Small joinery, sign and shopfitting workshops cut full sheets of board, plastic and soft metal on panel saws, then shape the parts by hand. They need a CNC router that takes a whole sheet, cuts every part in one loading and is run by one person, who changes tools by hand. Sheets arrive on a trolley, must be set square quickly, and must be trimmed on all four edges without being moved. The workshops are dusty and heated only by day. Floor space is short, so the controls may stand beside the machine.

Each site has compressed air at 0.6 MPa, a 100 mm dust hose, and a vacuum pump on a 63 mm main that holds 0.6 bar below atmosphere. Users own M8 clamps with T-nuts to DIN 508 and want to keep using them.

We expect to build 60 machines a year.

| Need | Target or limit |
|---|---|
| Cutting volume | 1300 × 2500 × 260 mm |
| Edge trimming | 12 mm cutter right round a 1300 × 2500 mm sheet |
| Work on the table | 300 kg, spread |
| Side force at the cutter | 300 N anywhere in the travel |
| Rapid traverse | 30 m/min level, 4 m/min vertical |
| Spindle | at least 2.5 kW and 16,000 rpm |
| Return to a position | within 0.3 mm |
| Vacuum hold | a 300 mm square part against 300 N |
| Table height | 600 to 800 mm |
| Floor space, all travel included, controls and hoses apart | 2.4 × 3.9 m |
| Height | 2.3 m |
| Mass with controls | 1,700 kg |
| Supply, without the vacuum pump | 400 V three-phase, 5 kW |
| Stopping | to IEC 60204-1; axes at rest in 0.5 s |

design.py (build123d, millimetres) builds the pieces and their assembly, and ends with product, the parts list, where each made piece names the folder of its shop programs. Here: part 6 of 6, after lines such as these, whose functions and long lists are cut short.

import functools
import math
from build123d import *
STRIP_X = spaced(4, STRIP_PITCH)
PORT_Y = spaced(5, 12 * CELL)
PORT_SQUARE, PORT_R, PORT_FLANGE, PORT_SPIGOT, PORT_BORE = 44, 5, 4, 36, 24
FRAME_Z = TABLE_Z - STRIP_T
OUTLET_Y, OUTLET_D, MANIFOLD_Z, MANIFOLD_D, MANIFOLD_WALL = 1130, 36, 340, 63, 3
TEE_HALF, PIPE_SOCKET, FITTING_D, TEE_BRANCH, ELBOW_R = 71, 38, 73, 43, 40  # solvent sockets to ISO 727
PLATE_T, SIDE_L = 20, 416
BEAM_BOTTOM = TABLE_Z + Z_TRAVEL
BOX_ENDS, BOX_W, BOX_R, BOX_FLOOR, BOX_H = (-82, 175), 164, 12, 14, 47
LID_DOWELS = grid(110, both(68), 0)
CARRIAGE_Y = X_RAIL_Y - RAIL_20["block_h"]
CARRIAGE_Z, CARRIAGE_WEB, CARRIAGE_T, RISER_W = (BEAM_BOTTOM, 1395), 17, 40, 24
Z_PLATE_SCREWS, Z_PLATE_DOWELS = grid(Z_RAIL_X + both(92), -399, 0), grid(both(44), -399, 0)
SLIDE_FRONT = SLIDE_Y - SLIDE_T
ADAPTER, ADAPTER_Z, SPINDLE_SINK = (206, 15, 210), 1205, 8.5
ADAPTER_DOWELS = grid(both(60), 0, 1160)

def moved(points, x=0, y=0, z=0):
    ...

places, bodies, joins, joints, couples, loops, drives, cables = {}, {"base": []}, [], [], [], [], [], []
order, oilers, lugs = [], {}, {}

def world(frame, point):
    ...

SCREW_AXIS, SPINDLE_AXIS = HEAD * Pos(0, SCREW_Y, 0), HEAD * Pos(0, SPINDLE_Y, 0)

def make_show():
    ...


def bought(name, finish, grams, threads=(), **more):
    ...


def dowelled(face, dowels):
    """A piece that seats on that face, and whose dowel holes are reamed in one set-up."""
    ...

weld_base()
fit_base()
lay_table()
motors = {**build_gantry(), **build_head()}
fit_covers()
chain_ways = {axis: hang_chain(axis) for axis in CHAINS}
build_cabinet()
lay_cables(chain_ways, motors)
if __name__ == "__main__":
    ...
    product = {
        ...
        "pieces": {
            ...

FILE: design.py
            "Control supply": bought("power supply 24 V 5 A, with rail clip", "#2b8a9a paint", 600),
            "Terminal row": bought("row of 40 terminals with earth terminals, 24 A, with rail clip", "grey plastic", 450),
            "Signal terminal row": bought("row of 40 double-deck terminals, 80 ways, with screen clamps and rail clip", "grey plastic", 600),
        },
        "bodies": bodies,
        "joins": joins,  # every screw on the machine is set with thread locker, which no join names
        "joints": sorted(joints, key=lambda j: ("y", "x", "z", "spindle", j["name"]).index(j["name"])),
        "couples": couples,
        "loops": loops,
        "drives": drives,
        "tools": [{"on": "Spindle shaft-1", "at": world(SPINDLE_AXIS, (0, 0, BEAM_BOTTOM)), "payload_kg": 1}],
        # Supply rails
        #   400 V three-phase, 16 A: plug, mains gland, lockable isolator, terminals, breaker, filter; through the contactor to the inverter (9 A) and, by two 6.3 A fuses, the transformer
        #   60 V AC, 25 A: transformer, by a 10 A fuse each, to the four axis drives, 8.2 A peak each
        #   earth: terminals to a stud each on panel, cabinet and door; by the power conduit to those of frame and Y tray, through the chains to gantry and carriage, and a core to each motor and the spindle
        #   24 V, 5 A: control supply on one phase and neutral, ahead of the contactor, to controller, interface board, safety relay, zone valves, fans and stack light
        #   SAFE, 24 V, 1.3 A: through an instant contact of the safety relay to all four outputs of the board
        # Power loads: with mains and earths 36 of the terminal row's 40 ways; by the power conduit to 28 of the power socket's 32 poles
        #   spindle, 6.5 A: inverter, shielded 4 x 2.5 mm2, through the Y, X and Z chains
        #   Y left and Y right, 6 A each: drives 1 and 2, 5 x 1.5 mm2 (two windings and earth), through the Y chain; the right one runs inside the beam
        #   X and Z, 6 A each: drives 3 and 4, the same leads, through the Y and X chains
        # Signals and coils: 68 of the signal row's 80 ways; by the signal conduit to 68 of the base socket's 72 poles
        #   four encoders, six shielded cores each: from the signal row on to their drives
        #   Z brake, 0.5 A: board output 1, Y and X chains; hood and pin valves, 0.13 A each, and the oil pump, 0.5 A: outputs 2 to 4. Without power the hood is down and the pins are sunk, as in a cut
        #   zone valves, 0.33 A each, and stack light: the controller's outputs; they stay on in a stop, and the work stays held
        #   four home switches, which are limit switches too, and the tool setter: the board's five optocoupler inputs; the air regulator's pressure switch: an input of the controller
        #   the user's touch monitor, hand pendant and network: screen socket, USB socket and aerial, to the controller
        # Stop, category 1 of IEC 60204-1: three buttons in series drop the safety relay
        #   at once it opens SAFE, the controller's stop input and the inverter's run input; the controller ramps the axes to rest and ends the program, the drives hold them while the Z brake shuts, and the inverter brakes the spindle's 0.9 kJ into the resistor in 5 s
        #   after 6 s one delayed contact opens the drives' enable, and the other drops the contactor
        #   the key switch enables it and the start button resets it; that restores power only, and nothing moves until the axes are homed and a program is started anew
        "cables": cables,
        "tolerances": {"Belt box": dowelled((BOX_ENDS[1] - 5, 0, BOX_H), moved(LID_DOWELS, z=BOX_H - 3)),
                       "Belt box lid": dowelled((BOX_ENDS[1] - 5, 0, 0), moved(LID_DOWELS, z=3)),
                       "Carriage plate": dowelled((0, CARRIAGE_Y - 5, CARRIAGE_Z[1]), moved(Z_PLATE_DOWELS, z=CARRIAGE_Z[1] - 3)),
                       "Z motor plate": dowelled((0, CARRIAGE_Y - 5, -PLATE_T), moved(Z_PLATE_DOWELS, z=3 - PLATE_T)),
                       "Slide plate": dowelled((0, SLIDE_FRONT, ADAPTER_Z), moved(ADAPTER_DOWELS, 0, SLIDE_FRONT + 3)),
                       "Spindle adapter": dowelled((0, 0, ADAPTER_Z), moved(ADAPTER_DOWELS, 0, -3))},
        "order": order,
        "show": make_show(),
        "beside": ["Cabinet floor-1"],  # the cabinet stands on its own plinth, tied to the machine by its conduits only
        "carries": [{"on": ["Pin strip-1", *[f"Front strip-{k}" for k in (1, 2, 3)], "Rear strip-1", "Rear strip-2", "Corner strip left-1", "Corner strip right-1"], "newtons": 3000}],
        "spec": {"grams": 1500000, "volts": 400, "watts": 5000,
                 "loads": [{"on": "Cutter-1", "newtons": 300, "way": [1, 0, 0]}],
                 "flows": [{"of": "air", "bar": -0.6, "bore": PORT_BORE, "in": [STRIP_X[-1], PORT_Y[-1], FRAME_Z + PORT_FLANGE],
                            "out": [STRIP_X[-1] + TEE_HALF + ELBOW_R, OUTLET_Y + ELBOW_R + PIPE_SOCKET / 2, MANIFOLD_Z]}]},
    }
